Subject: Palletizers for our bagging halls

We run bagging halls under contract for feed, seed and fertiliser plants. People still stack the sacks by hand in most of them. We want a floor-standing column palletizer with a horizontally jointed (SCARA) arm and a bag gripper, and would take 120 a year. We operate the machines ourselves and our own fitters repair them. Two fitters with a small hoist must be able to change any motor within one shift, with the machine still on its base.

The sacks weigh up to 50 kg and measure about 600 x 375 x 130 mm when filled. They are woven and leak air and dust. We need 300 sacks an hour.

Sacks wait on rollers 50 mm across, at a pitch of 85 mm, with their tops 700 mm above the floor. Nothing stands beside or above the rollers there. This point lies 600 mm ahead of the machine's axis and 1,200 mm to one side. The pallet, 1,200 mm wide by 1,000 mm deep and 150 mm high, has its centre 1,600 mm straight ahead. Each layer is a row of three sacks and a row of two, and the rows change places from layer to layer. Light goods are stacked to 1,800 mm, pallet included.

The halls are dry. The roof leaves 3.7 m, the base may take 900 x 900 mm of floor, and the slab allows 1,200 kg for the machine. There is 400 V three-phase with 8 kW to spare, and air at 0.6 MPa. Motors, plugs and boxes must meet IP40.

The machine works inside a fence, to ISO 10218-1. If power or air fails, neither the arm nor a sack may come down.

We assume you have what machine builders usually have: fabrication, machining, coating and assembly, and suppliers for castings, forgings, gears, mouldings, printed parts, rubber goods, extrusions, electronics and drive components.

# The design

**What the pallet and the rollers ask**

The farthest sack centre lies 1,900 mm ahead and 300 mm aside, 1,924 mm from the column's axis. The nearest row lies 1,300 mm ahead. To clear its neighbours, a sack in the first layer is released above 280 mm, and in the last above 1,800 mm. Sack, gripper and wrist tube make about 100 kg at the arm's end. At 300 sacks an hour a cycle has 12 s.

**Turn the arm, not the column**

Slewing the whole column would give a full circle. But the 100 kg would then turn at up to 2.2 m, 100 x 2.2² = 484 kg m², and a large bearing at the foot would carry all the tilt. With a shoulder on the carriage, 555 mm ahead of the column's axis, the same load turns at 1.645 m: 271 kg m². The pallet lies ahead, so ±100° is enough; the worst sack takes 92°.

The links are 755 and 890 mm, for a reach of 2,200 mm. With the elbow at its 135° limit the wrist comes to 642 mm from the shoulder; the nearest sack needs about 800.

**Lifting without dropping**

The lift travels 1,800 mm, which takes the fingers' undersides from 258 to 2,058 mm above the floor. Carriage, arm and sack weigh about 338 kg (estimate), or 3.3 kN. A steel counterweight of 144 kg in the column's rear cell leaves 1.9 kN, and the slab's limit has room for it.

Driving the counterweight's chains from the top would save a rack, but if the chains broke, the arm would drop. A pinion on a rack keeps drive and balance apart. The 3 kW motor gives 9.55 N m x 15 / 0.030 m, about 4.3 kN after losses, at 628 mm/s. If both chains break, the motor's spring-applied brake must hold 3,300 x 0.030 / 15 = 6.6 N m. The motor's order text must still name a torque above this.

Two inductive switches and four polyurethane buffers guard the ends of travel.

**A column longer than our mill**

The column is a welded box of S235, 350 x 310 mm, with sides of 7.94 mm. Its front stays open for the lift drive, so a partition closes the rear as a cell against twist. The arm tilts it with about 4 kN m. On eight anchors at 700 mm that is 4 x 4,000 / (8 x 0.7) = 2.9 kN in the worst one.

Two size 35 rails need true seats, and 2,665 mm is beyond our mill. We cast the seats for rails and rack in steel-filled epoxy against one ground master. The carriage, 515 mm high, is milled after welding. Its guide blocks stand 376 mm apart in height.

A milled ring between pedestal and column gives the column a flat land and deep threads.

**Three turning joints**

Each joint is a servo on a cycloidal reducer, whose own bearings carry the link.

- Shoulder: load and arm come to about 360 kg m² (estimate). Full speed, 90°/s, in 0.4 s takes 360 x 1.57 / 0.4 = 1,410 N m, against a peak of 2,450. At rest the tilt is about 2,300 N m; the bearings bear about 3,500 (estimates).
- Elbow: 4.77 N m x 121, about 460 N m rated after losses, at 120°/s.
- Wrist: 245 N m rated, 180°/s, ±360°.

Gravity puts no torque on these axes, so they need no brakes.

The links are rectangular tubes of S355 between turned housings. The upper one, 165 x 83 x 4.76 mm, sees about 40 MPa at its cable openings. A 50 kg sack bends both tubes by about 1.4 mm at the wrist.

**Stops that are spent once**

ISO 10218-1 wants stops that hold at full load and speed. At the shoulder that is about 490 J, rotors included. Rubber would need more travel than there is between lug and block, so a thimble of soft steel folds up instead: 17.6 kN over 28 mm takes 493 J. At 126 mm from the axis this is 2,200 N m, within the drive's peak. The elbow's thimble takes 16.5 kN over 14 mm. Its 1,800 N m is above that drive's peak of 1,380, so the reducer must bear it as an emergency load. Neither sum has the drive pushing on, so the controller must cut its torque at first contact, which isn't shown. A folded thimble is replaced; it is one screw.

**Holding a leaking sack**

Suction cups lose their vacuum on woven cloth. Side clamps at a friction of 0.3 would need 490 / (2 x 0.3) = 820 N a side just to hold, and would squeeze the sack out of shape. So two jaws reach under it with eight fingers each. The fingers stand at the rollers' pitch and are 19 mm wide in gaps of 35. Two press pads hold the sack down.

Sack and pads put 1,300 N on sixteen fingers, 81 N each. Even at the tips this gives about 100 MPa at a finger's screw hole, which 304 stainless bears: it yields at 210 and endures about ±200, twice what the hole's notch makes of this. A cylinder of 63 mm bore on a 76 mm lever shuts each jaw: 3,117 mm² x 0.5 MPa x 0.076 m = 118 N m. A rod-end lock catches the shut jaw, and only air on the opening side frees it.

**Plate, tube and rounds at 120 a year**

Most pieces are laser-cut plate or sawn bar, welded, which needs no tooling when a part changes. Housings and hubs are turned from the round; castings would need patterns and the same finishing cuts. Each arm is welded and stress-relieved before its reducer seats are milled, so that the axes come out parallel. Cable liners and spouts have shapes that no cutter reaches, so they are printed in PA12. Rails, rack, reducers, motors, cylinders, valves and bellows are bought.

**Cables through turning joints**

Cables rise in a duct to a round drag chain. The lift motor's cable goes straight on to the motor; the others end at a plug on the carriage's bracket, where the whole arm can be disconnected. From there a sleeve runs through the middle of each hub between two rounded horns, so it never bends tighter than three diameters. A spring draws the slack back. Air and signals pass the wrist in a line coiled round its tube.

**Building and repairing it**

Pedestal, ring and column go up first, then rails, rack and counterweight, carriage with its drive, bellows, cap and chains. The two arm links, the cables and the gripper follow. Arm motors are unplugged and lift off upward after four screws, and the shaft seal stays behind in its adapter. For the lift motor the carriage goes down on its buffers and a bolt through the column's side parks the counterweight. The upper bellows, the chains and the block that anchors them must come off before the motor can lift out.

**Check against the brief**

- 50 kg sack: carried on paper, to be tested at full reach. Its size, 600 x 375 x 130 mm: met. There are 419 mm between the finger rows, and 95 to 220 mm under the pads.
- 300 an hour: about 10 s a cycle on paper at the longest swing and lift; to be tested.
- Pallet and pick-up point: met; the farthest sack needs 1,924 mm of the 2,200 mm reach.
- First layer and 1,800 mm stack: met, 258 to 2,058 mm against 280 and 1,800.
- Roof: met, 3,293 mm of 3,700. Base: met, 750 mm of 900.
- Mass: met. We estimated 890 kg; adding up the pieces gives about 1,020 kg, still under 1,200.
- 8 kW at 400 V: to be tested. The motors' shafts alone add up to 3 + 2 + 1.5 + 1.5 = 8 kW, so there is nothing left for losses if all run at rated power at once. Speeding up can take more: at its peak the shoulder alone gives 2,450 x 1.57 = 3,850 W. So the controller holds the four shafts together to 6.4 kW. At 85% through motors and drives (estimate) they then draw 6.4 / 0.85 = 7.5 kW, which leaves 0.5 kW for the cabinet. This slows moves in which lift and arm speed up together, so the 12 s cycle must be timed with the limit on. Air at 0.6 MPa: met; at 0.5 a jaw's 118 N m faces 650 N x 0.059 m = 38 N m from sack and pads.
- IP40: not shown for motors and plugs, whose order texts must still ask for it. Junction box: met on paper, as no gap in it lets a 1 mm wire through. One wide grommet at its duct's outlet would leave gaps of 6 mm between the cables. So a moulded, slit one has a hole for each of the six lines, 0.2 mm wider than the line. The lift's cable and the air tube are only 12.58 - (13 + 12) / 2 = 0.08 mm apart, so their two holes run together, which a wire can't pass either. The switches' two leads come in from the column through close holes too. A bead of sealant fills the 1 mm joint between duct and box, and the welds of the end sheets fill the corners that the bends leave at the column. The column itself has vents and open holes, so dust gets in; how often rack and rails need cleaning must be found out.
- ISO 10218-1 stops at shoulder and elbow: to be tested; the wrist has no hard stop. The standard's demands on the stop circuit have yet to be worked through. Power or air failure: to be tested; the lift's brake and the locks of the shut jaws are there for it.
- Motor change in a shift: to be tested.
- 120 a year: the processes above suit it, but our mill's hours for a machine every two working days must be added up.

Three more weak spots stay open. A sack falls by about its own thickness when the jaws open; we must ask the buyer whether the sacks bear it. Only the controller keeps the wrist 900 mm from the column's axis, so this limit must be made safety-rated. A fully open jaw has half its closing torque; whether that shuts it in time must be calculated.

design.py (build123d, millimetres) builds the pieces and their assembly, and ends with product, the parts list, where each made piece names the folder of its shop programs. Its other words: bodies: what moves as one, the first standing still; joins: how the copies of a body hold; joints: a tree, each at 0 in the pose drawn; stops: copies that meet at the end of a range; loops: pins that close a linkage; couples: gears, screws, belts and cables; cables: drawn only; order: each copy with the way it comes from, and how far; show: about six seconds of the product at work; stands: false if it is held, hung or bolted down; mounted: what a wall, door or bench holds; slings: cloth or cord fast to two bodies; carries: the load of its use; yearly: how many are made in a year; spec: the ratings, loads, sizes and flows of such a product; drives: what moves each axis; tools: tool points with their payload. Part 1 of 5:

FILE: design.py
"""Column palletizer: a lift, a horizontal arm with shoulder, elbow and wrist, and a pneumatic finger gripper."""

from math import acos, asin, atan2, ceil, cos, degrees, hypot, pi, radians, sin, sqrt, tan
from typing import NamedTuple

from build123d import *


UP, DOWN, FRONT, BACK, LEFT, RIGHT = (0, 0, 1), (0, 0, -1), (-1, 0, 0), (1, 0, 0), (0, 1, 0), (0, -1, 0)
BASE = (Align.CENTER, Align.CENTER, Align.MIN)

# Stock plate; each thickness is the nearest that is sold
T2, T3, T5, T6, T8, T10, T13, T16, T19, T25, T32, T51 = 1.9, 3.04, 4.76, 6.35, 7.94, 9.53, 12.7, 15.88, 19.05, 25.4, 31.75, 50.8

# Screws: pitch, clearance hole, counterbore (across, deep)
PITCH = {3: 0.5, 4: 0.7, 5: 0.8, 6: 1, 8: 1.25, 10: 1.5, 12: 1.75, 16: 2}
CLEAR = {3: 3.4, 4: 4.5, 5: 5.5, 6: 6.6, 8: 9, 10: 11, 12: 13.5}
SINK = {6: (11, 7), 8: (14, 9), 10: (17.5, 11), 12: (20, 13)}
FIT, LEAD_IN = 0.04, 0.8  # play of a spigot; chamfer


class Holes(NamedTuple):
    """Like holes, from their mouths along one way: "cut", "drill", "ream" and "tap" go through; "blind" is tapped and "seat" reamed to a depth."""

    kind: str
    d: float
    mouths: list
    along: tuple
    depth: float
    sink: tuple = (0, 0)

    @property
    def core(self):
        """The drill that goes first."""
        if self.kind in ("tap", "blind"):
            return round(self.d - PITCH[self.d], 1)
        return round(self.d - (0.5 if self.d > 13 else 0.2), 1) if self.kind in ("ream", "seat") else self.d

    @property
    def core_depth(self):
        return self.depth + (3 * PITCH[self.d] if self.kind == "blind" else 0.5 if self.kind == "seat" else 1)


def polar(r, angle):
    return r * cos(radians(angle)), r * sin(radians(angle))


def circle(d, count, first=0):
    return [polar(d / 2, first + k * 360 / count) for k in range(count)]


def grid(xs, ys):
    return [(x, y) for x in xs for y in ys]


def both(half, middle=0):
    return middle - half, middle + half


def row(first, pitch, count):
    return [first + k * pitch for k in range(count)]


def on(z, points):
    return [(x, y, z) for x, y in points]


def from_top(kind, d, points, t, depth=None, sink=(0, 0)):
    """Holes from the face z = t downward; through, if no depth is given."""
    return Holes(kind, d, on(t, points), DOWN, depth or t, sink)


def from_below(kind, d, points, z, depth, sink=(0, 0)):
    return Holes(kind, d, on(z, points), UP, depth, sink)


def radial(kind, d, r, angle, z, depth):
    return Holes(kind, d, [(*polar(r, angle), z)], (*polar(-1, angle), 0), depth)


# ---------------------------------------------------------------- Axes
SHOULDER_X, UPPER_ARM, FOREARM = -555, 755, 890
ELBOW_X = SHOULDER_X - UPPER_ARM
WRIST_X = ELBOW_X - FOREARM
LIFT_RANGE, SHOULDER_RANGE, ELBOW_RANGE, WRIST_RANGE = (-1570, 230), both(100), both(135), both(360)
KEEP_OUT = 900  # shoulder and elbow are limited together: the controller keeps the wrist's axis this far from the column's, so that the open gripper clears it
LIFT_TRIP, LIFT_OVERRUN = 3, 15  # beyond the lift's range: its switches trip and it brakes; it meets buffers that have 27 more to give before steel meets steel

# ---------------------------------------------------------------- Pedestal and ring
FLOOR_D, PEDESTAL_BORE, DRUM_D, DRUM_H, TOP_FLANGE_D = 750, 460, 530, 408, 610
RIB_FOOT, RIB_HEAD, RIB_COUNT = 103, 38, 8
RING_D, RING_BORE, RING_H, LAND_D, RING_TOP = 600, 410, 57, 540, 63
RING_CIRCLE, FOOT_CIRCLE, FOOT_DOWELS = circle(575, 16, 11.25), circle(460, 16, 11.25), circle(460, 2, 90)
Z_RING = T16 + DRUM_H + T16
Z_FOOT = Z_RING + RING_TOP
Z_COLUMN = Z_FOOT + T25

ANCHOR_HOLES = from_top("cut", 18, circle(700, RIB_COUNT, 22.5), T16)  # for M16 floor anchors
TOP_FLANGE_TAPS = from_top("tap", 10, RING_CIRCLE, T16)
RING_SCREWS = from_top("drill", CLEAR[10], RING_CIRCLE, RING_H, sink=SINK[10])
RING_TAPS = from_top("blind", 12, FOOT_CIRCLE, RING_TOP, 21)
RING_DOWELS = from_top("seat", 10, FOOT_DOWELS, RING_TOP, 15)
RING_CLAMPS = from_top("drill", 8.5, circle(460, 4, 45), RING_TOP)  # hold it on the mill

# ---------------------------------------------------------------- Column; heights count from its foot
FOOT_D, COLUMN_W, COLUMN_DEEP, COLUMN_H = 550, 350, 310, 2665
INSIDE_W = COLUMN_W - 2 * T8
PARTITION_X, PARTITION_H = -12, 2300  # closes the counterweight's cell; the hoisting bolts' nuts and the raised weight's chain anchors are reached over it
CELL_DEEP = PARTITION_X + COLUMN_DEEP / 2
STIFFENER_W, STIFFENER_Z = 50, row(660, 540, 4)  # the top one leaves 45 to the hoisting holes
STIFFENER = [(0, 0), (CELL_DEEP, 0), (CELL_DEEP, 20), (0, STIFFENER_W)]  # it tapers from the rail pad, so that it puts no hard point on the thin partition
PAD_W, PAD_T = 63.5, 15.875
# The welded column is stress-relieved, but too long for the mill. Its seats for both rails and the rack are cast in steel-filled epoxy against
# one ground master, each with a shoulder, true to 0.02 whatever the pads' bow; the pads are tapped through the same master
BED_T, BED_SHOULDER = 3, (7, 5)  # wide, high
GUIDE_BAR, GUIDE_LENGTH = 19.05, 2520
X_PAD = -COLUMN_DEEP / 2 - PAD_T
X_RAIL = X_PAD - BED_T
Z_LID = Z_COLUMN + COLUMN_H

# Profile rail size 35 with square blocks (HGH35CA)
RAIL_Y, RAIL_W, RAIL_H, RAIL_LENGTH, RAIL_Z = 137.5, 34, 29, 2400, 142
RAIL_ROW = row(40, 80, 30)
BLOCK_W, BLOCK_H, BLOCK_LENGTH, BLOCK_GRID = 70, 55, 112, grid(both(25), both(25))
RAIL_SCREWS = from_top("drill", CLEAR[8], grid([0], RAIL_ROW), RAIL_H, sink=(14, 12))
BLOCK_TAPS = from_top("blind", 8, BLOCK_GRID, BLOCK_H, 13)

# ---------------------------------------------------------------- Carriage; heights count from its lower edge
Z_CARRIAGE, CARRIAGE_W, CARRIAGE_H, CHEEK_DEEP = 2282, 363, 515, 84
CARRIAGE_T = T25  # the plate alone spans from the bracket's knees to the lower guide blocks, and keeps these square
SEAT_DEPTH = 3  # the seats of the guide blocks and of the drive's webs are milled into its back after welding
X_SEAT = X_RAIL - BLOCK_H
X_CARRIAGE_BACK = X_SEAT + SEAT_DEPTH
X_CARRIAGE = X_CARRIAGE_BACK - CARRIAGE_T
BLOCK_ROW, SEAT_Y = (73, 449), RAIL_Y - BLOCK_W / 2
SEAT_EDGES = {1: SEAT_Y, -1: SEAT_Y - 1}  # by side: the left blocks lie against their shoulder, the right ones follow their rail
BLOCK_PLACES = grid(both(RAIL_Y), BLOCK_ROW)
PINION_Y, PINION_H, GEARBOX_OPENING = -20, 94, 100
WEB_Y, WEB_ROW, WEB_Z, WEB_SEAT = 72.5, both(20), (-63.5, 57.15), (140, 24)  # from the pinion's axis
WEB_PLACES = [(y, PINION_H) for y in both(WEB_Y, PINION_Y)]
NIPPLE_ROW, NIPPLE_H = row(-44, 25, 4), 14  # one grease nipple for each guide block
ANCHOR_ROW, ANCHOR_H, ANCHOR_T, ANCHOR_LENGTH = (456, 498), 76.2, 63.5, 200
# Two channels run over its top and down its back. The chain anchors stand in them, and the sheaves' rims pass into them even with the buffers crushed flat
CHANNEL_W, CHANNEL_TOP, CHANNEL_BACK = 38, 38, 28
CHEEK_SCREW_X, CHEEK_ROW = CARRIAGE_T / 2, row(68, 189, 3)
VENT_W, VENT_PITCH, VENT_ROWS, VENT_SPAN = 4, 12, range(-5, 6), (-92, 98)
TOP_VENT_SPAN = both(62)  # the top slot ends short of the knees' seams

BLOCK_SCREWS = from_below("drill", CLEAR[8], [(y + a, z + b) for y, z in BLOCK_PLACES for a, b in BLOCK_GRID], 0, CARRIAGE_T, SINK[8])
WEB_SCREWS = from_below("drill", CLEAR[10], [(y, z + b) for y, z in WEB_PLACES for b in WEB_ROW], 0, CARRIAGE_T, (SINK[10][0], 8))
WEB_DOWELS = from_top("seat", 8, WEB_PLACES, CARRIAGE_T - SEAT_DEPTH, 9)
NIPPLE_TAPS = from_below("tap", 6, grid(NIPPLE_ROW, [NIPPLE_H]), 0, CARRIAGE_T)
ANCHOR_SCREWS = from_below("drill", CLEAR[10], grid([0], ANCHOR_ROW), 0, CARRIAGE_T, SINK[10])
CHEEK_TAPS = [Holes("blind", 5, [(side * CARRIAGE_W / 2, z, CHEEK_SCREW_X) for z in CHEEK_ROW], (-side, 0, 0), 10) for side in (-1, 1)]
CHEEK_SCREWS = from_top("cut", CLEAR[5], grid([CHEEK_SCREW_X], CHEEK_ROW), T3)
CHEEK_CABLE_HOLE, GROMMET_D, DUCT_GROMMET_D = (CARRIAGE_T + 15, 278), 18, 42
GLAND_D, GLAND_BORE, TWIN_BORE = 30, 13, 16  # a hole that lets a servo plug through, and the bores of its slit grommets for the lift's cable and the wrist's twin line
RACK_NIPPLE_TAP = from_top("tap", 6, [(CARRIAGE_T + 13, 190)], T3)  # in the left cheek


def vent_slots():
    """(from, to, height) of the slots beside the gearbox opening, which stop short of it and of the webs' seats."""
    slots = []
    for k in VENT_ROWS:
        spans, rise, r = [TOP_VENT_SPAN if k == VENT_ROWS[-1] else VENT_SPAN], k * VENT_PITCH, GEARBOX_OPENING / 2 + 8
        gaps = [both(WEB_SEAT[1] / 2 + 3, y) for y, _ in WEB_PLACES] + [both(sqrt(r * r - rise**2), PINION_Y) for _ in range(abs(rise) < r)]
        for low, high in gaps:
            spans = [s for a, b in spans for s in ((a, min(b, round(low))), (max(a, round(high)), b)) if s[1] - s[0] > 8]
        slots += [(a, b, PINION_H + rise) for a, b in spans]
    return slots


# ---------------------------------------------------------------- Lift drive
MODULE, PINION_TEETH, PINION_W, PINION_BORE, BACKLASH = 3, 20, 30, 32, 0.15
PINION_R, TOOTH_PITCH = MODULE * PINION_TEETH / 2, pi * MODULE
ROOT_R, PINION_KEY, KEY_TURN = 1.5, (10, 3.5, 0.6), 180 / PINION_TEETH  # for a DIN 6885 key 10 x 8: wide, deep in the hub, corner rounded for the quench; under a tooth
GEARBOX_RATIO, GEARBOX_SIZE, GEARBOX_LENGTH, GEARBOX_MOTOR_X, GEARBOX_MOTOR_Z = 15, 120, 140, 72, 100
GEARBOX_PILOT, GEARBOX_CIRCLE, PINION_OFFSET = 80, circle(130, 4, 45), 29  # its output flange
GEARBOX_TAPS = Holes("blind", 8, [(GEARBOX_LENGTH, y, z) for y, z in GEARBOX_CIRCLE], FRONT, 18)
# The gearbox hangs by that flange, next to the pinion, in a steel bracket that is milled and bored after welding and dowelled to the carriage
WEB_LENGTH, DRIVE_FLANGE_W = SEAT_DEPTH + GEARBOX_LENGTH, 2 * WEB_Y + T19
WEB_TAPS, WEB_DOWEL_HOLE = from_below("blind", 10, grid([0], WEB_ROW), 0, 20), from_below("seat", 8.02, [(0, 0)], 0, 12)
GEARBOX_SCREWS = from_top("drill", CLEAR[8], GEARBOX_CIRCLE, T19, sink=SINK[8])
WIPER_Z, WIPER_SIZE = 50, (16, 20)  # a felt over the pinion spreads the rack's grease
WIPER_TAP = from_top("blind", 5, [(0, WIPER_Z)], T19, 10)
RACK_SIZE, RACK_TEETH, RACK_SCREW_Y, RACK_PAD_W, RACK_PAD_T = 29, 212, 14, 38.1, 12.7
Z_PINION = Z_CARRIAGE + PINION_H
X_DRIVE_FLANGE = X_CARRIAGE_BACK + GEARBOX_LENGTH
X_PINION = X_DRIVE_FLANGE + PINION_OFFSET
RACK_LENGTH, Z_RACK, RACK_Y = RACK_TEETH * TOOTH_PITCH, Z_PINION - 174 * TOOTH_PITCH, PINION_Y + PINION_R
RACK_ROW = row(62, 125, 16)
RACK_SCREWS = from_below("drill", CLEAR[8], grid([RACK_SCREW_Y], RACK_ROW), 0, RACK_SIZE, SINK[8])
RACK_PAD_LENGTH = 2000
RACK_PAD_TAPS = from_below("tap", 8, grid([0], RACK_ROW), 0, RACK_PAD_T)
SWITCH_SIZE, SWITCH_DEEP, SWITCH_Y = 40, 46, -80  # they sense the drive flange's flat face
SWITCH_LEAD = 12  # they trip while the flange's edge is still so far from their middle
SWITCH_Z = [Z_PINION - Z_COLUMN + end + way * (GEARBOX_SIZE / 2 + LIFT_TRIP + SWITCH_LEAD) for end, way in zip(LIFT_RANGE, (-1, 1))]
SWITCH_SCREWS = from_below("drill", CLEAR[5], [(-12, -12), (12, 12)], 0, SWITCH_DEEP, (9.5, 32))
PARTITION_TAPS = from_below("tap", 5, [(SWITCH_Y + a, z + b) for z in SWITCH_Z for a, b, _ in SWITCH_SCREWS.mouths], 0, T6)
# Two cellular polyurethane buffers at each end share the lift's 205 J, and 50 J of weight on the way down; squeezed by 55% a pair takes 290 J, at 1 J a cm3.
# They stand on the shelf under the drive's buffer plate, and hang from the rail pads over the anchor block
LIFT_BUFFER = (63, 58, 50, 10)  # across its foot and its tip, high, stud
BUFFER_PLATE, BUFFER_Y, TOP_BUFFER_X, TOP_BUFFER_Y = (60, 156), 49, -188, 82
BUFFER_X = X_DRIVE_FLANGE - BUFFER_PLATE[0] / 2
Z_BUFFER_PLATE = Z_PINION + WEB_Z[0] - T13
Z_SHELF = Z_BUFFER_PLATE + LIFT_RANGE[0] - LIFT_OVERRUN - LIFT_BUFFER[2] - T19
Z_BUFFER_BRACKET = Z_CARRIAGE + CARRIAGE_H + LIFT_RANGE[1] + LIFT_OVERRUN + LIFT_BUFFER[2]
SHELF_TAPS = from_top("tap", LIFT_BUFFER[3], grid([BUFFER_X + COLUMN_DEEP / 2], both(BUFFER_Y, PINION_Y)), T19)
BUFFER_BRACKET_Y, BUFFER_BRACKET_H = (TOP_BUFFER_Y - LIFT_BUFFER[0] / 2, RAIL_Y + 14), 63.5
BUFFER_BRACKET_SCREWS = from_top("drill", CLEAR[12], grid([RAIL_Y], both(17)), T51, sink=SINK[12])
BUFFER_BRACKET_TAPS = [Holes("blind", LIFT_BUFFER[3], [(TOP_BUFFER_Y, way * BUFFER_BRACKET_H / 2, X_PAD - TOP_BUFFER_X)], (0, -way, 0), 14) for way in (-1, 1)]  # it fits either side
RAIL_ON_PAD = RAIL_Y - (COLUMN_W - PAD_W) / 2
RAIL_PAD_TAPS = [from_top("tap", 8, [(RAIL_ON_PAD, RAIL_Z + z) for z in RAIL_ROW], PAD_T),
                 from_top("tap", 12, [(RAIL_ON_PAD, Z_BUFFER_BRACKET - Z_COLUMN + BUFFER_BRACKET_H / 2 + z) for _, z, _ in BUFFER_BRACKET_SCREWS.mouths], PAD_T)]
WASHER_D = 40
WASHER_HOLE = from_top("cut", CLEAR[8], [(0, 0)], T3)

# ---------------------------------------------------------------- Counterweight and sheaves
SHEAVE_X, SHEAVE_Z, SHEAVE_Y, CHAIN_R, CHAIN_SIZE = -77, 3140, 30, 127.5, 12
SHEAVE_D, SHEAVE_W, GROOVE_W, SHEAVE_SHOULDER, SHEAVE_LIP_D = 266, 28, 20, 6.5, 45
BEARING_BORE, BEARING_D, BEARING_W, BEARING_GRIP = 25, 52, 15, 0.02  # 6205-2RS; its seat is 52 N7
CIRCLIP_GROOVE = (55, 2.15)  # DIN 472, 52
SPACER_D, SPACER_BORE, SPACER_LENGTH, AXLE_D = 31.75, 25.2, 22.3, 24.98  # the stack has 0.8 of play between the welded cheeks
AXLE_CHEEK_Y = 2 * SHEAVE_Y
AXLE_LENGTH = 2 * (AXLE_CHEEK_Y + T13)
AXLE_CHEEK = (120, 30)  # wide at the lid, radius round the axle
AXLE_TAPS = [Holes("blind", 8, [(0, 0, side * AXLE_LENGTH / 2)], (0, 0, -side), 20) for side in (1, -1)]
AXLE_BORE = from_top("ream", BEARING_BORE, [(0, 0)], T13)
SHEAVE_HOLES = Holes("cut", 50, on(SHEAVE_W / 2, circle(155, 6)), DOWN, SHEAVE_W)
WEIGHT_W, WEIGHT_H, WEIGHT_T, Z_WEIGHT = 280, 690, 101.6, 818
WEIGHT_NOTCH, WEIGHT_SEAT = 110, 570  # room for the sheaves, even with the buffers crushed flat; the chain anchors stand on its floor
X_CHAIN, X_WEIGHT = SHEAVE_X - CHAIN_R, SHEAVE_X + CHAIN_R
SHOE_W, SHOE_H, SHOE_T, SHOE_Z = 63.5, 60, 22, (50, 540)
FLANK_PLAY, FLOOR_PLAY = 0.5, 1.5  # of a shoe: the guides are welded, and the weight is flame-cut
SHOE_FLOOR = INSIDE_W / 2 - GUIDE_BAR - WEIGHT_W / 2 - FLOOR_PLAY
SHOE_SCREWS, SHOE_WASHER = from_top("drill", CLEAR[6], grid(both(21), [0]), SHOE_T, sink=(14, 8.5)), (12, 6.4, 1.6)
WEIGHT_TAPS = [Holes("blind", 12, [(y, WEIGHT_SEAT, WEIGHT_T / 2) for y in both(SHEAVE_Y)], (0, -1, 0), 28),
               *(Holes("blind", 6, [(side * WEIGHT_W / 2, z, WEIGHT_T / 2 + x) for z in SHOE_Z for x, _, _ in SHOE_SCREWS.mouths], (-side, 0, 0), 13) for side in (-1, 1))]
CLEVIS_H, WEIGHT_BUFFER = 40, (50, 38, 30, 10)  # across its foot and its tip, high, stud
# An M12 eye bolt hoists the weight. An M16 bolt through the left side parks it: low while the lift is built, and high, with the carriage down on
# its buffers, while chains or lift motor are off. Plugs shut both holes in use
PARKING_X, PARKING_H = 84, 300
WEIGHT_SERVICE_TAPS = [Holes("blind", 12, [(0, WEIGHT_SEAT, WEIGHT_T / 2)], (0, -1, 0), 24),
                       Holes("blind", 16, [(WEIGHT_W / 2, PARKING_H, WEIGHT_T / 2 + PARKING_X - X_WEIGHT)], FRONT, 30)]
PARKING_HOLES = from_top("cut", GROMMET_D, [(PARKING_X, Z_WEIGHT - Z_COLUMN + PARKING_H + rise) for rise in (0, LIFT_OVERRUN - LIFT_RANGE[0])], T8)

# ---------------------------------------------------------------- Bellows, cap and hood
BELLOWS_X, BELLOWS_W, BELLOWS_DEEP, PLEAT, CLOTH = -243, 347, 71, 16.5, 1.5  # the fabric is 0.25 thick and folds to 0.8 a pleat
LOWER_PLEATS, UPPER_PLEATS = 136, 72
SEAM_PLEAT, SEAM_T = 88, 6  # the lower bellows is two lengths, joined at a stiff frame over this pleat
# Each bellows is glued to its two end frames on the bench, and these are screwed on from outside: to the foot, through the cheeks and through the lid
FRAME_BAND, FRAME_LUG_R, FRAME_LUG_Y = 18, 8, 65
FOOT_LUG_X, LID_LUG_X, SIDE_LUG_X = -8, 27, 58  # from the bellows' front
FOOT_FRAME_SCREWS = from_top("drill", CLEAR[5], grid([FOOT_LUG_X], both(FRAME_LUG_Y)), T8)
LID_FRAME_TAPS = from_top("tap", 5, grid([LID_LUG_X], both(FRAME_LUG_Y)), T5)
SIDE_FRAME_TAPS = [Holes("blind", 4, [(SIDE_LUG_X, side * CARRIAGE_W / 2, T8 / 2)], (0, -side, 0), 10) for side in (-1, 1)]
CHEEK_FRAME_SCREWS = from_top("cut", CLEAR[4], grid([BELLOWS_X + SIDE_LUG_X - X_CARRIAGE], (-T8 / 2, CARRIAGE_H + T8 / 2)), T3)
ANCHOR_TAPS = [from_below("blind", 10, [(0, z - CARRIAGE_H + ANCHOR_H) for z in ANCHOR_ROW], 0, 20),
               Holes("blind", 12, [(y, ANCHOR_H - CHANNEL_TOP, X_CHAIN - X_CARRIAGE_BACK) for y in both(SHEAVE_Y)], (0, -1, 0), 26)]

FOOT_SCREWS = from_top("drill", CLEAR[12], FOOT_CIRCLE, T25, sink=SINK[12])
FOOT_HOLES = [from_top("drill", 10.3, FOOT_DOWELS, T25), from_top("blind", 5, grid([BELLOWS_X + FOOT_LUG_X], both(FRAME_LUG_Y)), T25, 10),
              from_top("blind", 10, [(X_WEIGHT, 0)], T25, 13)]
FOOT_DRAINS = from_top("drill", 8.5, grid(both(120), both(110)), T25)  # of the column's two cells

HOOD_LENGTH, HOOD_W, HOOD_H, HOOD_BEVEL, HOOD_FLANGE = 304, 212, 93, 64, 22
HOOD_OUTLINE = [(-HOOD_LENGTH / 2, 0), (-HOOD_LENGTH / 2, HOOD_H - HOOD_BEVEL), (HOOD_BEVEL - HOOD_LENGTH / 2, HOOD_H),
                (HOOD_LENGTH / 2 - HOOD_BEVEL, HOOD_H), (HOOD_LENGTH / 2, HOOD_H - HOOD_BEVEL), (HOOD_LENGTH / 2, 0)]
HOOD_SCREWS = Holes("cut", CLEAR[5], [(x, T2, HOOD_FLANGE - 8) for x in both(100)], (0, -1, 0), T2)
LID_OPENING, LID_X = (270, 104), (SHEAVE_X - HOOD_LENGTH / 2, COLUMN_DEEP / 2 - T8 - 0.5)
LID_TAPS = from_top("tap", 5, [(SHEAVE_X + x, side * (HOOD_W / 2 + y)) for x, _, y in HOOD_SCREWS.mouths for side in (-1, 1)], T6)
LID_FRAME_SCREWS = from_top("drill", CLEAR[5], grid([BELLOWS_X + LID_LUG_X], both(FRAME_LUG_Y)), T6)
COLLAR_X, COLLAR_SEAM, COLLAR_H, COLLAR_RETURN, COLLAR_NOTCH = (-248, 157), -140, 118, 22, (-80, 66, 41)
COLLAR_POINTS = [*grid((-112, -16, 2, 119), [86]), *grid((-112, 119), [10])]
COLLAR_SCREWS = from_below("cut", CLEAR[6], COLLAR_POINTS, 0, T3)
NOSE_HOLE, NOSE_HOLE_IN, NOSE_HOLE_ROW = 4, 15, (18, 27)  # from the collar's outside, and from its top
COLLAR_Z = COLUMN_H + T6 - COLLAR_H
AXLE_ACCESS, AXLE_ACCESS_Z = WASHER_D + 2, SHEAVE_Z - Z_COLUMN - COLLAR_Z  # a slot in the left collar

# ---------------------------------------------------------------- Drag chain, duct and junction box on the column's left
DRAG_X, DRAG_Z, DRAG_R, DRAG_D, DRAG_RISE = -180, 2755, 115, 38, 25  # centre of its bend; its middle above the brackets' faces
DRAG_Y, DRAG_ENDS, DRAG_TONGUE, DRAG_ROW = COLUMN_W / 2 + T10, (2595, 1920), (35, 50, 5), (-8, -38)
DRAG_SCREWS = from_top("drill", CLEAR[5], grid([0], DRAG_ROW), DRAG_TONGUE[2])
EAR_X, EAR_Z = DRAG_X - DRAG_R - X_CARRIAGE, DRAG_ENDS[0] - Z_CARRIAGE
EAR_HOLES = from_top("cut", CLEAR[5], [(EAR_X, EAR_Z + z) for z in DRAG_ROW], T3)
DRAG_PAD_TAPS = from_below("tap", 5, grid([0], DRAG_ROW), 0, T10)
X_DUCT = DRAG_X + DRAG_R
BOX_X, BOX_Z, BOX_W, BOX_H, BOX_DEEP, BOX_FLANGE = -10, 222, 200, 300, 90, 20
DUCT_W, DUCT_DEEP, DUCT_LENGTH = 90, 62, 960
DUCT_JOINT = 1  # between box and duct, filled with sealant
DUCT_Z, DUCT_OUTLET = BOX_Z + BOX_H / 2 + DUCT_JOINT, (0, T10 + DRAG_RISE)
BOX_SCREWS = from_below("cut", CLEAR[5], grid(both(BOX_W / 2 + 12), both(120)), BOX_DEEP - T2, T2)
DUCT_SCREWS = from_below("cut", CLEAR[5], grid(both(DUCT_W / 2 + 12), row(40, 450, 3)), DUCT_DEEP - T2, T2)
SOCKET_X, SOCKET_Z, SOCKET_OPENING = X_DUCT - BOX_X, -30, (35, 112)  # heavy-duty connector, size 24B
SOCKET_GRID = grid(both(16), both(65))
SOCKET_HOLES = from_below("cut", CLEAR[4], [(SOCKET_X + a, SOCKET_Z + b) for a, b in SOCKET_GRID], 0, T2)
SOCKET_SCREWS = from_below("drill", CLEAR[4], SOCKET_GRID, -5, 5)
BOARD_X, BOARD_Z, BOARD_W, BOARD_H, BOARD_T, STANDOFF = 45, 240, 80, 160, 1.6, 10
BOARD_GRID = grid(both(BOARD_W / 2 - 5), both(BOARD_H / 2 - 5))
BOARD_SCREWS = from_top("drill", 3.2, BOARD_GRID, BOARD_T)
BOARD_TERMINALS = {"cabinet": -42, "switches": 0, "gripper": 40}  # their heights along the board's front edge
SWITCH_CABLE_HOLE, EARTH_AT, LUG_BARREL = (-40, 175), (-20, 142), (-20, 3)
# Each line at the duct's outlet, and each switch's lead, has a close hole of its own in the grommet. Lanes count outward and aside from the drag chain's middle;
# those of lift and air lie so near each other that their holes run together
LANES = {"signal": (0, 0), **dict(zip(("wrist", "shoulder", "air", "lift", "elbow"), circle(21.4, 5)))}
LANE_D = {"signal": 5.3, "wrist": 11, "shoulder": 11, "air": 12, "lift": 13, "elbow": 11}
LANE_HOLES = [from_top("cut", LANE_D[name] + 0.2, [lane], T2 + 2, T2 + 5) for name, lane in LANES.items()]
LEAD_HOLES = from_top("cut", 4.2, grid(both(3), [0]), T8 + 2, T8 + 5)

LIFTING_HOLES = from_top("cut", CLEAR[10], grid(both(38, -59), both(38, 2373)), T8)  # for the M10 bolts of the plate by which the bare column is hoisted
COLLAR_TAPS = from_top("tap", 6, [(x, COLLAR_Z + z) for x, z in COLLAR_POINTS], T8)
LEFT_SIDE_TAPS = [from_top("tap", 5, [*((BOX_X + x, BOX_Z + z) for x, z, _ in BOX_SCREWS.mouths), *((X_DUCT + x, DUCT_Z + z) for x, z, _ in DUCT_SCREWS.mouths)], T8),
                  from_top("tap", 3, [(BOARD_X + x, BOARD_Z + z) for x, z in BOARD_GRID], T8), from_top("tap", 6, [EARTH_AT], T8)]


# ---------------------------------------------------------------- The three turning joints
class Motor(NamedTuple):
    """An AC servo with a square flange; heights count from the flange's face."""

    size: float
    flange: float
    body: float
    cap_d: float
    cap: float
    pilot_d: float
    screw_circle: float
    shaft_d: float
    adapter_d: float
    brake: float = 0

    @property
    def screws(self):
        return from_top("drill", CLEAR[8], circle(self.screw_circle, 4, 45), self.flange)

    @property
    def socket(self):
        """The face of the socket on the encoder's cap."""
        return self.cap_d / 2 + 12, self.body + self.brake + self.cap / 2


LARGE_MOTOR = Motor(130, 18, 145, 88, 38, 110, 145, 22, 190)
SMALL_MOTOR = Motor(100, 14, 118, 84, 41, 95, 115, 19, 140)
LIFT_MOTOR = LARGE_MOTOR._replace(body=155, brake=40)
SHAFT_LENGTH, SHAFT_SHOULDER, SHAFT_KEY = 55, 4, 6
ADAPTER_T, ADAPTER_SPIGOT, ADAPTER_BORE, ADAPTER_RECESS = 12, (70, 10), 40, 4
SEAL, GEAR_HUB_D, GEAR_D = (52, 7), 35, 24  # DIN 3760, 35 x 52 x 7
SEAL_WASHER = (11, 6.7, 1)  # bonded, M6: it shuts the input gear's bore
O_CORD, O_GROOVE = 3, (2.4, 4.15)  # deep, wide


# Each link is welded and stress-relieved first; then its reducer seats, pilots, spigots and adapter bores are finished on the mill, which makes the axes parallel
class Joint(NamedTuple):
    """Housing and RV reducer of one axis."""

    x: float
    z: float
    motor: Motor
    ratio: float
    d: float  # housing
    low: float
    high: float
    seat: float  # of the motor adapter
    web: float
    cup_d: float
    case_d: float  # reducer
    neck_d: float
    pilot_d: float
    output_d: float
    nose: float
    flange: tuple
    length: float
    case_circle: float
    case_screw: int
    case_count: int
    output_circle: list
    output_screw: int
    spigot_d: float

    @property
    def runout(self):
        """Where the pilot ends."""
        return min(self.length + 6, self.seat - self.web - 1)

    @property
    def case_points(self):
        return circle(self.case_circle, self.case_count, 180 / self.case_count)

    @property
    def case_screws(self):
        return from_below("drill", CLEAR[self.case_screw], self.case_points, self.flange[0], self.flange[1] - self.flange[0])

    @property
    def output_taps(self):
        return from_below("blind", self.output_screw, self.output_circle, 0, 19)

    @property
    def case_taps(self):
        return from_below("blind", self.case_screw, self.case_points, self.flange[1], 2 * self.case_screw)

    @property
    def motor_taps(self):
        return from_top("blind", 8, circle(self.motor.screw_circle, 4, 45), self.seat, 12)

    @property
    def grease_hole(self):
        return radial("tap", 6, self.d / 2, GREASE_ANGLE, self.length + 2, (self.d - self.pilot_d) / 2 + 2)


SHOULDER = Joint(SHOULDER_X, 2610, LARGE_MOTOR, 161, 244, 19, 144, 144, 22, 0, 221, 186, 186, 150, 3, (35, 60), 80, 204, 10, 12, circle(125, 12), 10, 80)
ELBOW = Joint(ELBOW_X, 2596, SMALL_MOTOR, 121, 203, 36, 159, 120, 22, 185, 183, 155, 155, 130, 5, (50, 68), 78, 169, 8, 12, circle(105, 12), 8, 60)
WRIST = Joint(WRIST_X, 2493, SMALL_MOTOR, 81, 165, 6, 102, 76, 9, 144, 133, 113, 100, 94, 6, (25, 47), 62, 123, 5, 16, circle(66, 4, 45), 10, 40)
# New grease goes in under a reducer, by the hub or the wrist flange, rises through its gearing and drives the old out of the housing's hole above it
SPIGOT_H, GREASE_ANGLE = 5, 60
GREASE_WAYS, FACE_GROOVE = (12, circle(42, 3)), 1.5
CUP_SLOPE, CUP_CREST = 22, -10  # the elbow cup's rim falls toward the front from this x
WELD_STOCK, BORING_STOCK = 1, 0.4  # left on the seats, and in the bores, for the cut after welding


class Stop(NamedTuple):
    """A lug under the housing, which meets a crush thimble on either end of a block on the hub."""

    joint: Joint
    meets: float  # the joint's angle, either way
    angle: float  # of the lug about z
    lug: list  # its corners, as (radius, z)
    d: float  # of the thimbles
    length: float
    r: float  # of their axes
    z: float
    block_r: tuple
    block_low: float
    block_t: float

    @property
    def ends(self):
        """Where the thimbles' feet stand on the block, whose middle lies on +x; they stand square to the lug when half crushed."""
        half = 180 - self.meets - degrees(asin(T25 / 2 / (self.r - self.d / 2)))
        return [Rot(0, 0, way * half) * Location(Plane((self.r, -way * self.length, self.z - self.block_low), x_dir=BACK, z_dir=(0, way, 0))) for way in (-1, 1)]

    @property
    def taps(self):
        return [Holes("blind", 6, [tuple(end.position)], tuple(-end.z_axis.direction), 13) for end in self.ends]


# At full speed with a bag the shoulder brings 490 J and the elbow 225 J, rotors included. A thimble of soft steel folds up under an even force, 6 x 330 MPa x wall^1.5 x
# diameter^0.5: 17.6 kN over 28 of its 50 at the shoulder, 16.5 kN over 14 of its 27 at the elbow. That is 2200 and 1800 N m, which the reducers bear; it is then changed.
# Lugs, blocks and thimbles pass the other link by 5 and more; the seam between the shoulder's hub and the top plate of its bracket is ground flush
SHOULDER_STOP = Stop(SHOULDER, 105, 204, [(113, -11), (140, -11), (140, 15), (160, 41), (131, 41), (122, 32), (122, 19), (113, 19)], 25, 55, 126, 1, (108, 154), -18, T32)
ELBOW_STOP = Stop(ELBOW, 137, 237, [(97, 5), (122, 5), (122, 36), (108, 75), (101.5, 75), (101.5, 36), (97, 36)], 22, 32, 110, 17, (95, 128), -21, T51)
THIMBLE_WALL, THIMBLE_FOOT, THIMBLE_LIP = 1.5, 5, 0.8  # the thin lip starts the first fold
THIMBLE_SCREW = from_top("drill", CLEAR[6], [(0, 0)], THIMBLE_FOOT)


class Hub(NamedTuple):
    """The cup under a reducer; heights count from the output face."""

    joint: Joint
    d: float
    boss_d: float
    boss: float
    top: float
    depth: float
    wall: float
    slot: tuple  # for the harness's liner: long, high, height
    passage: tuple  # into the link
    turn: float  # about z, as fitted
    sleeve: float  # of the harness
    throat: float  # of the liner, from the axis toward the slot
    wrap: float  # how far round the hub the liner's tongues reach, either way

    @property
    def screws(self):
        return from_below("drill", CLEAR[self.joint.output_screw], self.joint.output_circle, -self.top, self.top)

    @property
    def clamping_holes(self):
        """They hold it on the mill, and then lead to the reducer's grease"""
        return from_top("drill", 8.5, circle(32, 4), SPIGOT_H, SPIGOT_H + self.top)

    @property
    def grease_taps(self):
        return from_below("blind", 10, [mouth[:2] for mouth in self.clamping_holes.mouths], -self.top, 13)

    @property
    def cover_points(self):
        return circle(self.d - self.wall, 4, 45)

    @property
    def cover_screws(self):
        return from_below("cut", CLEAR[4], self.cover_points, 0, T3)

    @property
    def taps(self):
        return [from_below("blind", 4, self.cover_points, -self.depth, 9), self.grease_taps]

    @property
    def bend(self):
        """The least radius of the harness's middle, wherever it flexes."""
        return 3 * self.sleeve

    @property
    def horns(self):
        return grid([-self.throat], both(self.bend + 0.5))

    @property
    def drop(self):
        """From the upper arm's underside to the slot's middle."""
        return Z_UPPER_BEAM - self.joint.z - self.slot[2]


# The harness comes down from the upper arm in a spout that swivels, and runs straight through the hub between the two horns of a liner. Whichever way the joint
# turns, it lies onto one horn, and draws up to 150 (shoulder) or 160 (elbow) from a bow in the bracket or waves in the forearm; a spring draws it back
SHOULDER_HUB = Hub(SHOULDER, 244, 190, 18, 36, 142, 12, (176, 46, -92), (132, 46, -98), 0, 21, 41, 64)
ELBOW_HUB = Hub(ELBOW, 190, 140, 2, 20, 105, 11, (150, 36, -66), (80, 44, -62), 180, 17, 26, 75)
LINER_WALL, LINER_PROUD, LINER_PLAY = 4, 6, 0.2
SPOUT_R, SPOUT_WALL, SPOUT_CUFF = 31, 2, 12  # its corner is three diameters of the air tube, and wider than the motors' conduits'
JOURNAL_D, JOURNAL_PLAY, JOURNAL_GROOVE, JOURNAL_TOP = 25, 0.4, (23.9, 1.3), 35  # groove for DIN 471, 25; its top above the beam's underside
SWIVEL_D, SWIVEL_H, SWIVEL_FLANGE = 34, 31, 5
POST_LENGTH, POST_HOOK = 36, 32  # of the springs' posts

# ---------------------------------------------------------------- Bracket and beams
BRACKET_W, BRACKET_WALL_H, BRACKET_WALL_T = 200, 107.95, 9.525
BRACKET_LENGTH = X_CARRIAGE - SHOULDER_X
Z_BRACKET_TOP = SHOULDER.z - SHOULDER_HUB.boss
Z_BRACKET = Z_BRACKET_TOP - BRACKET_WALL_H - 2 * T10
BRACKET_RIB_Z, BRACKET_RIB_TIP = (2479.5, 2570.5), (30, 123)
WALL_Y = (BRACKET_W - BRACKET_WALL_T) / 2
WALL_MITRE = degrees(asin(WALL_Y / (SHOULDER_HUB.d / 2)))  # the wall's end is tangent to the hub
WALL_START = sqrt((SHOULDER_HUB.d / 2) ** 2 - WALL_Y**2)
ARM_SOCKET_AT, ARM_SOCKET_OPENING, ARM_SOCKET_H = (185, 1), (86, 35, 8), 64  # heavy-duty connector, size 16B, midway between ribs, hub and carriage plate
ARM_SOCKET_SCREWS = from_top("drill", CLEAR[4], grid(both(51.5), both(16)), 5)
ARM_SOCKET_TAPS = Holes("tap", 4, [(ARM_SOCKET_AT[0] + a, BRACKET_WALL_T / 2, ARM_SOCKET_AT[1] + b) for a, b, _ in ARM_SOCKET_SCREWS.mouths], RIGHT, BRACKET_WALL_T)
BRACKET_POST_TAP = from_below("tap", 6, [(BRACKET_LENGTH - 20, -72)], 0, T10)
GUSSET = [(0, 0), (0, 117), (-26, 117), (-155, 40), (-155, 0)]
GUSSET_WINDOW = [(-130, 23), (-34, 23), (-34, 88), (-130, 31)]
KNEE = [(0, 0), (-110, 0), (-110, -3), (0, -22)]

BEAM_H, BEAM_WALL, BEAM_CORNER, UPPER_BEAM_W, FORE_BEAM_W = 82.55, 4.76, 6, 165.1, 120.65
Z_UPPER_BEAM, Z_FORE_BEAM = 2651, 2504
BRACE_LENGTH, DOUBLER_LENGTH, DOUBLER_W, FORE_RIB_Z, FORE_RIB_TIP = 335, 345, 108, (2510, 2571), (-20, 97)
CONDUIT_D, CONDUIT_BORE, CONDUIT_R, PLUG_D = 21, 18, 22, 26
SHOULDER_CONDUIT, ELBOW_CONDUIT, WRIST_CONDUIT = 195, 175, 162  # from their axes
PLATE_D, PLATE_CIRCLE, BEAM_OPENING = 80, circle(62, 2, 90), 44
PLATE_SCREWS = from_top("cut", CLEAR[4], PLATE_CIRCLE, T3)
UPPER_OPENINGS, FORE_OPENINGS = (-SHOULDER_CONDUIT, ELBOW_CONDUIT - UPPER_ARM), (WRIST_CONDUIT - FOREARM,)
FORE_POST_TAP = Holes("tap", 6, [(FORE_OPENINGS[0] + 50, FORE_BEAM_W / 2, 54)], RIGHT, BEAM_WALL)  # within a finger's reach of the opening
SWIVEL_SCREWS = from_below("drill", CLEAR[4], PLATE_CIRCLE, -SWIVEL_FLANGE, SWIVEL_FLANGE)


def beam_taps(openings):
    points = [(x + a, b) for x in openings for a, b in PLATE_CIRCLE]
    return [from_top("tap", 4, points, BEAM_H, BEAM_WALL), from_below("tap", 4, points, 0, BEAM_WALL)]


# ---------------------------------------------------------------- Wrist flange and tube
NECK_D, NECK_TOP, NECK_GROOVE = 132, 5, (124, 3)  # the groove over the flange's rim: across, wide
FLANGE_D, FLANGE_TOP, FLANGE_LOW, FLANGE_POCKET, TOOL_PILOT = 142, -20, -39, (40, 31), (90, 5)
TOOL_CIRCLE, TOOL_DOWEL = circle(115, 6), [polar(115 / 2, 30)]
FLANGE_SCREWS = from_below("drill", CLEAR[10], WRIST.output_circle, FLANGE_LOW + TOOL_PILOT[1], -FLANGE_LOW - TOOL_PILOT[1], SINK[10])
FLANGE_HOLES = [from_below("blind", 8, TOOL_CIRCLE, FLANGE_LOW, 13), from_below("seat", 8, TOOL_DOWEL, FLANGE_LOW, 10), radial("seat", 6, FLANGE_D / 2, 76, -29, 6)]  # zeroing hole
FLANGE_PORT = [radial(kind, d, FLANGE_D / 2, 256, -28, depth) for kind, d, depth in (("drill", 5, (FLANGE_D - FLANGE_POCKET[0]) / 2 + 2), ("blind", 6, 10))]  # for the grease
COIL_R, COIL_TURNS = 66, 4  # air and signals reach the gripper by a coiled twin line round the tube, whose radius goes from 53 to 88 over the wrist's range
TUBE_D, TUBE_WALL, TUBE_LENGTH, TUBE_FLANGE_D, TUBE_FLANGE_T, TUBE_FLANGE_BORE = 88.9, 3, 205, 138, 13, 70
TUBE_FOOT, TUBE_FOOT_GRID = (136, 190), grid(both(52), both(80))
TOOL_SCREWS = from_below("drill", CLEAR[8], TOOL_CIRCLE, 0, TUBE_FLANGE_T, (14, 8))
TOOL_DOWEL_HOLE = from_top("seat", 8.2, TOOL_DOWEL, TUBE_FLANGE_T, 8)  # blind, so that the dowel is captive
TUBE_FOOT_SCREWS = from_top("drill", CLEAR[8], TUBE_FOOT_GRID, T10)
TUBE_FOOT_ACCESS = from_top("drill", 11, TOOL_CIRCLE, T10)  # a long bit reaches the tool screws through these
Z_TUBE_FLANGE = WRIST.z + FLANGE_LOW - TUBE_FLANGE_T
Z_TUBE = Z_TUBE_FLANGE - TUBE_LENGTH

# ---------------------------------------------------------------- Gripper; heights count from the underside of its plate
Z_GRIPPER = Z_TUBE - T10 - T13
DECK, DECK_CORNER = (370, 270), 15
CROSS_X, CROSS_W, CROSS_H, CROSS_LENGTH = 165, 31.75, 57.15, 440
JAW_Y, PILLOW_H, PILLOW_SPAN, PILLOW_FOOT = 160, 32, 90, 10  # pillow block KP005
JAW_Z = -CROSS_H - PILLOW_H
FINGER_PITCH, FINGER_COUNT, FINGER_W, FINGER_R, FINGER_TOP, FINGER_LOW, FINGER_TIP = 85, 8, 19, 12.7, -107, -297, 115
FINGER_T, FINGER_TIP_R, SHAFT_PLAY = T6, 8, 0.02
FINGER_ROW = row(-FINGER_PITCH * (FINGER_COUNT - 1) / 2, FINGER_PITCH, FINGER_COUNT)
ARM_X = FINGER_ROW[-2]
BAR_W, BAR_T, BAR_LENGTH, BAR_Z, ARM_INNER = 25.4, 6.35, 620, (-120, -225), 62  # from the jaw's shaft
# Lever and arms sit on the full shaft. Each hub is slit, and a screw of grade 12.9 draws it shut, so that the jaw's reversing torque (140 N m at its peak) goes by friction
# and nothing hammers: at 0.12, an arm's M8 (25 kN) holds 150 N m and the lever's M10 (40 kN) 240. The keys set the angles, and bear the whole width of their hubs
JAW_SHAFT_D, JAW_HUB, LEVER_T = 25, 26, T25
CLAMP_SLIT, CLAMP_AT, CLAMP_LUG, CLAMP_SCREW = 2, 20, 30, 45  # wide; the screw's axis and the lug's end under the shaft's; the screw's length
ARM_CLAMP, LEVER_CLAMP = (Holes(kind, d, [(-JAW_HUB, -CLAMP_AT, t / 2)], BACK, depth, (CLEAR[d], JAW_HUB))
                          for kind, d, t, depth in (("blind", 8, T16, CLAMP_SCREW + 3), ("tap", 10, LEVER_T, 2 * JAW_HUB)))
JAW_KEY, ARM_KEY_LENGTH, LEVER_KEY_LENGTH = (8, 7), 20, 36  # DIN 6885: wide, high
KEYSEAT_FLOOR, JAW_KEYWAY = JAW_SHAFT_D / 2 - 4, (JAW_KEY[0], JAW_SHAFT_D / 2 + 3.3)  # from the shaft's axis; wide, and its reach in a hub
JAW_SHAFT_END = ARM_X + T16 / 2  # flush with the arm, which is pushed out against the end washer
JAW_SHAFT_TAPS = [Holes("blind", 8, [(0, 0, side * JAW_SHAFT_END)], (0, 0, -side), 16) for side in (1, -1)]
ARM_OUTLINE = [(18, 18.5), (98, -45), (98, -110), (86, -238), (ARM_INNER, -238), (ARM_INNER, -66), (16, -CLAMP_LUG)]

ARM_BORE, LEVER_BORE = (from_top("ream", JAW_SHAFT_D, [(0, 0)], t) for t in (T16, LEVER_T))
ARM_TAPS = Holes("blind", 5, [(ARM_INNER, z, T16 / 2) for z in BAR_Z], BACK, 10)
BAR_HOLES = [from_top("tap", 5, [(x, 0) for x in FINGER_ROW if abs(x) != ARM_X], BAR_T), from_top("drill", CLEAR[5], grid(both(ARM_X), [0]), BAR_T)]
FINGER_SCREWS = from_top("drill", CLEAR[5], [(FINGER_TOP - z, 0) for z in BAR_Z], FINGER_T)
LEVER_R, LEVER_SHUT, LEVER_EYE, JAW_OPEN, PIN_D = 76, 103, 14, 54, 12  # the lever stands square to its cylinder when the jaw is shut
LEVER_PIN = polar(LEVER_R, LEVER_SHUT)
BUSH_D, BUSH_LENGTH, BUSH_GRIP = 14, 15, 0.04  # ISO 3547, 12 x 14 x 15, in the lever's eye; its bore closes to size as it is pressed in
LEVER_PIN_HOLE = from_top("ream", BUSH_D, [LEVER_PIN], T16)
LEVER_STEP = 40  # from this height over the shaft its eye is milled down on one side, to go into the rod's fork
CYLINDER_X, CYLINDER_Y, CYLINDER_Z = 40, -113, -76  # its rear eye
CYLINDER_SIZE, CYLINDER_BODY, CYLINDER_BORE, STROKE = 75, (32, 157), 63, 60
LEVER_KEY_X = CYLINDER_X + (LEVER_T - T16) / 2
CYLINDER_PORTS, CYLINDER_SENSOR = ((-14, 44), (14, 145)), 90


def cylinder_line(jaw):
    """From the cylinder's eye to the lever's pin, with the jaw so far open: length and slope."""
    y, z = polar(LEVER_R, LEVER_SHUT + jaw)
    run, rise = JAW_Y + y - CYLINDER_Y, JAW_Z + z - CYLINDER_Z
    return hypot(run, rise), degrees(atan2(rise, run))


CYLINDER_LENGTH, CYLINDER_SLOPE = cylinder_line(0)
FORK_W, FORK_GAP, FORK_DEEP, FORK_H, FORK_WEB = 38.1, 16.4, 44.45, 91, 58
FORK_RELIEF = (6, 20)  # for the corner of the cylinder's barrel: deep, from so far under the foot
FORK_POINTS = grid(both(10), [0])
FORK_HOLES = [from_top("blind", 8, FORK_POINTS, 0, 20), Holes("ream", PIN_D, [(FORK_W / 2, 0, CYLINDER_Z)], FRONT, FORK_W)]
PIN_HEAD, PIN_PLAY, CLIP_GROOVE, PIN_TIP = (17, 3), 0.05, (9, 1.15), 4  # groove for DIN 6799, 9
# The press cylinders are screwed to the cross beams and reach up through the plate; their pads come down to 95 above the fingers
PRESS_BODY, PRESS_TOP, PRESS_PLATE, PRESS_STROKE, PRESS_PAD, PAD_X = (48, 112, 163), 22, 14, 125, (160, 120), 100
PRESS_X, PRESS_LOW = CROSS_X - (CROSS_W + PRESS_BODY[0]) / 2, PRESS_TOP - PRESS_BODY[2]
PRESS_POINTS, PAD_POINTS = grid(both(23), (-14, -43)), grid(both(12), both(22))
PRESS_TAPS = [Holes("blind", 8, [(way * PRESS_BODY[0] / 2, y, z) for y, z in PRESS_POINTS], (-way, 0, 0), 16) for way in (-1, 1)]
PRESS_SCREWS = Holes("drill", CLEAR[8], [(CROSS_W / 2, y, z) for y, z in PRESS_POINTS], FRONT, CROSS_W)
PRESS_PLATE_TAPS = from_below("tap", 6, PAD_POINTS, PRESS_LOW - PRESS_PLATE, PRESS_PLATE - 2)
PAD_SCREWS = from_below("cut", CLEAR[6], [(PRESS_X - PAD_X + x, y) for x, y in PAD_POINTS], 0, T5)
VALVE_AT, VALVE_SIZE, VALVE_WINDOW = (-113, 98), (80, 70, 30), (54, 30)
VALVE_SCREWS = from_top("drill", CLEAR[4], grid([0], both(28)), VALVE_SIZE[2], sink=(8, 22))
CROSS_ROW = (-110, 0, 110)
CROSS_TAPS = [from_top("blind", 8, grid([0], CROSS_ROW), 0, 20),
              from_below("blind", 8, grid([0], [y for middle in both(JAW_Y) for y in both(PILLOW_SPAN / 2, middle)]), -CROSS_H, 18)]
PILLOW_SCREWS = from_below("drill", CLEAR[8], grid([0], both(PILLOW_SPAN / 2)), PILLOW_H - PILLOW_FOOT, PILLOW_FOOT)
PILLOW_SET = Holes("tap", 5, [(15, 0, -17)], UP, 4.5)
DECK_CROSS = from_top("drill", CLEAR[8], grid(both(CROSS_X), CROSS_ROW), T13)
DECK_FORKS = from_top("drill", CLEAR[8], [(side * CYLINDER_X + a, side * CYLINDER_Y) for side in (-1, 1) for a, _ in FORK_POINTS], T13)
DECK_TAPS = [from_top("tap", 8, TUBE_FOOT_GRID, T13), from_top("tap", 4, [(VALVE_AT[0] + a, VALVE_AT[1] + b) for a, b, _ in VALVE_SCREWS.mouths], T13)]


# ================================================================ Features that many pieces share
def bore(places, d, depth, point=False):
    with Locations(*places):
        Cylinder(d / 2, depth, align=BASE, mode=Mode.SUBTRACT)
        if point:
            with Locations((0, 0, depth)):
                Cone(d / 2, 0, d / 2 / tan(radians(59)), align=BASE, mode=Mode.SUBTRACT)


def drill(*sets):
    for holes in sets:
        places = [Location(Plane(mouth, z_dir=holes.along)) for mouth in holes.mouths]
        bore(places, holes.d, holes.depth)
        if holes.kind in ("blind", "seat"):
            bore(places, holes.core, holes.core_depth, point=True)
        if holes.sink[0]:
            bore(places, *holes.sink)


def outline(points, plane=Plane.XY):
    with BuildSketch(plane) as sketch:
        with BuildLine():
            Polyline(*points, close=True)
        make_face()
    return sketch.sketch


def turned(profile, mode=Mode.ADD):
    """Revolves (radius, z) corners about Z."""
    revolve(outline(profile, Plane.XZ), Axis.Z, mode=mode)


def folded(middle, t, r, plane=Plane.XZ):
    """The section of a bent sheet: its middle line's corners, its thickness and the inside radius."""
    with BuildSketch(plane) as sketch:
        with BuildLine():
            FilletPolyline(*middle, radius=r + t / 2)
        trace(line_width=t)
    return sketch.sketch


def block(xs, ys, zs, mode=Mode.ADD):
    with Locations((sum(xs) / 2, sum(ys) / 2, sum(zs) / 2)):
        Box(abs(xs[1] - xs[0]), abs(ys[1] - ys[0]), abs(zs[1] - zs[0]), mode=mode)


def rod(d, start, way, length, mode=Mode.ADD):
    with Locations(Location(Plane(start, z_dir=way))):
        Cylinder(d / 2, length, align=BASE, mode=mode)


def disc(d, bore_d, t, *holes):
    with BuildPart() as part:
        with BuildSketch():
            Circle(d / 2)
            if bore_d:
                Circle(bore_d / 2, mode=Mode.SUBTRACT)
        extrude(amount=t)
        drill(*holes)
    return part.part


def panel(xs, ys, t, *holes):
    with BuildPart() as part:
        block(xs, ys, (0, t))
        drill(*holes)
    return part.part


def coped(points, d, t):
    """A plate that fits against a round housing at its origin."""
    with BuildPart() as part:
        extrude(outline(points), t, dir=UP)
        rod(d, (0, 0, 0), UP, t, Mode.SUBTRACT)
    return part.part


# ================================================================ Pedestal
def make_floor_flange():
    return disc(FLOOR_D, PEDESTAL_BORE, T16, ANCHOR_HOLES)


def make_drum():
    return disc(DRUM_D, DRUM_D - 2 * T8, DRUM_H)


def make_pedestal_rib():
    with BuildPart() as rib:
        extrude(outline([(0, 0), (RIB_FOOT, 0), (RIB_HEAD, DRUM_H), (0, DRUM_H)]), T10, dir=UP)
    return rib.part


def make_top_flange():
    return disc(TOP_FLANGE_D, PEDESTAL_BORE, T16, TOP_FLANGE_TAPS)


def make_ring():
    with BuildPart() as ring:
        turned([(RING_BORE / 2, 0), (RING_D / 2, 0), (RING_D / 2, RING_H), (LAND_D / 2, RING_H), (LAND_D / 2, RING_TOP), (RING_BORE / 2, RING_TOP)])
        drill(RING_SCREWS, RING_TAPS, RING_DOWELS, RING_CLAMPS)
    return ring.part


# ================================================================ Column
def make_foot_plate():
    return disc(FOOT_D, 0, T25, FOOT_SCREWS, FOOT_DRAINS, *FOOT_HOLES)


def make_right_side():
    return panel(both(COLUMN_DEEP / 2), (0, COLUMN_H), T8, LIFTING_HOLES, COLLAR_TAPS)


def make_left_side():
    return panel(both(COLUMN_DEEP / 2), (0, COLUMN_H), T8, from_top("cut", GROMMET_D, [SWITCH_CABLE_HOLE], T8), PARKING_HOLES, LIFTING_HOLES, COLLAR_TAPS, *LEFT_SIDE_TAPS)


def make_back_plate():
    return panel(both(INSIDE_W / 2), (0, COLUMN_H + T6), T8)


def make_partition():
    return panel(both(INSIDE_W / 2), (0, PARTITION_H), T6, PARTITION_TAPS)


def make_stiffener():
    with BuildPart() as stiffener:
        extrude(outline(STIFFENER), T10, dir=UP)
    return stiffener.part


def make_buffer_shelf():
    return panel((0, CELL_DEEP), both(INSIDE_W / 2), T19, SHELF_TAPS)


def make_rail_pad():
    return panel(both(PAD_W / 2), (0, COLUMN_H), PAD_T, *RAIL_PAD_TAPS)


def make_rack_pad():
    return panel(both(RACK_PAD_W / 2), (0, RACK_PAD_LENGTH), RACK_PAD_T, RACK_PAD_TAPS)


def bed(xs, length, holes):
    """Cast epoxy on a pad, with its shoulder beyond the second x."""
    (edge, datum), (wide, high) = xs, BED_SHOULDER
    back = datum + (wide if datum > edge else -wide)
    with BuildPart() as layer:
        block((edge, back), (0, length), (0, BED_T))
        block((datum, back), (0, length), (BED_T, BED_T + high))
        drill(from_top("cut", CLEAR[8], holes, BED_T))
    return layer.part


def make_rail_bed():
    return bed((RAIL_W / 2, -RAIL_W / 2), RAIL_LENGTH, grid([0], RAIL_ROW))


def make_rack_bed():
    """Its x counts from the rack's pitch line toward the teeth."""
    return bed((-1.5 * MODULE, MODULE - RACK_SIZE), RACK_LENGTH, grid([-RACK_SCREW_Y], RACK_ROW))


def make_weight_guide():
    return panel(both(GUIDE_BAR / 2), both(GUIDE_BAR / 2), GUIDE_LENGTH)


def make_drag_chain_pad():
    return panel(both(DRAG_TONGUE[0] / 2), (-DRAG_TONGUE[1], 0), T10, DRAG_PAD_TAPS)


def make_rail():
    with BuildPart() as rail:
        block(both(RAIL_W / 2), (0, RAIL_LENGTH), (0, RAIL_H))
        for side in (-1, 1):  # the waist that the blocks grip
            block((side * RAIL_W / 2, side * (RAIL_W / 2 - 4)), (0, RAIL_LENGTH), (9, 18), Mode.SUBTRACT)
        drill(RAIL_SCREWS)
    return rail.part


def make_guide_block():
    with BuildPart() as guide:
        block(both(BLOCK_W / 2), both(BLOCK_LENGTH / 2), (7.5, BLOCK_H))
        block(both(RAIL_W / 2 + 0.03), both(BLOCK_LENGTH / 2), (17.97, RAIL_H + 0.03), Mode.SUBTRACT)
        block(both(RAIL_W / 2 - 3.97), both(BLOCK_LENGTH / 2), (0, 18), Mode.SUBTRACT)
        block(both(RAIL_W / 2 + 1), both(BLOCK_LENGTH / 2), (0, 10), Mode.SUBTRACT)
        drill(BLOCK_TAPS)
    return guide.part


def make_rack():
    """Module 3, 29 x 29; its pitch line is x = 0."""
    flank = tan(radians(20))
    tip, root = TOOTH_PITCH / 4 - MODULE * flank, TOOTH_PITCH / 4 + 1.25 * MODULE * flank
    tooth = ((1.25 * MODULE, -root), (-MODULE, -tip), (-MODULE, tip), (1.25 * MODULE, root))
    teeth = [(x, middle + y) for middle in row(TOOTH_PITCH / 2, TOOTH_PITCH, RACK_TEETH) for x, y in tooth]
    back = RACK_SIZE - MODULE
    with BuildPart() as rack:
        extrude(outline([(back, RACK_LENGTH), (back, 0), (1.25 * MODULE, 0), *teeth, (1.25 * MODULE, RACK_LENGTH)]), RACK_SIZE, dir=UP)
        drill(RACK_SCREWS)
    return rack.part
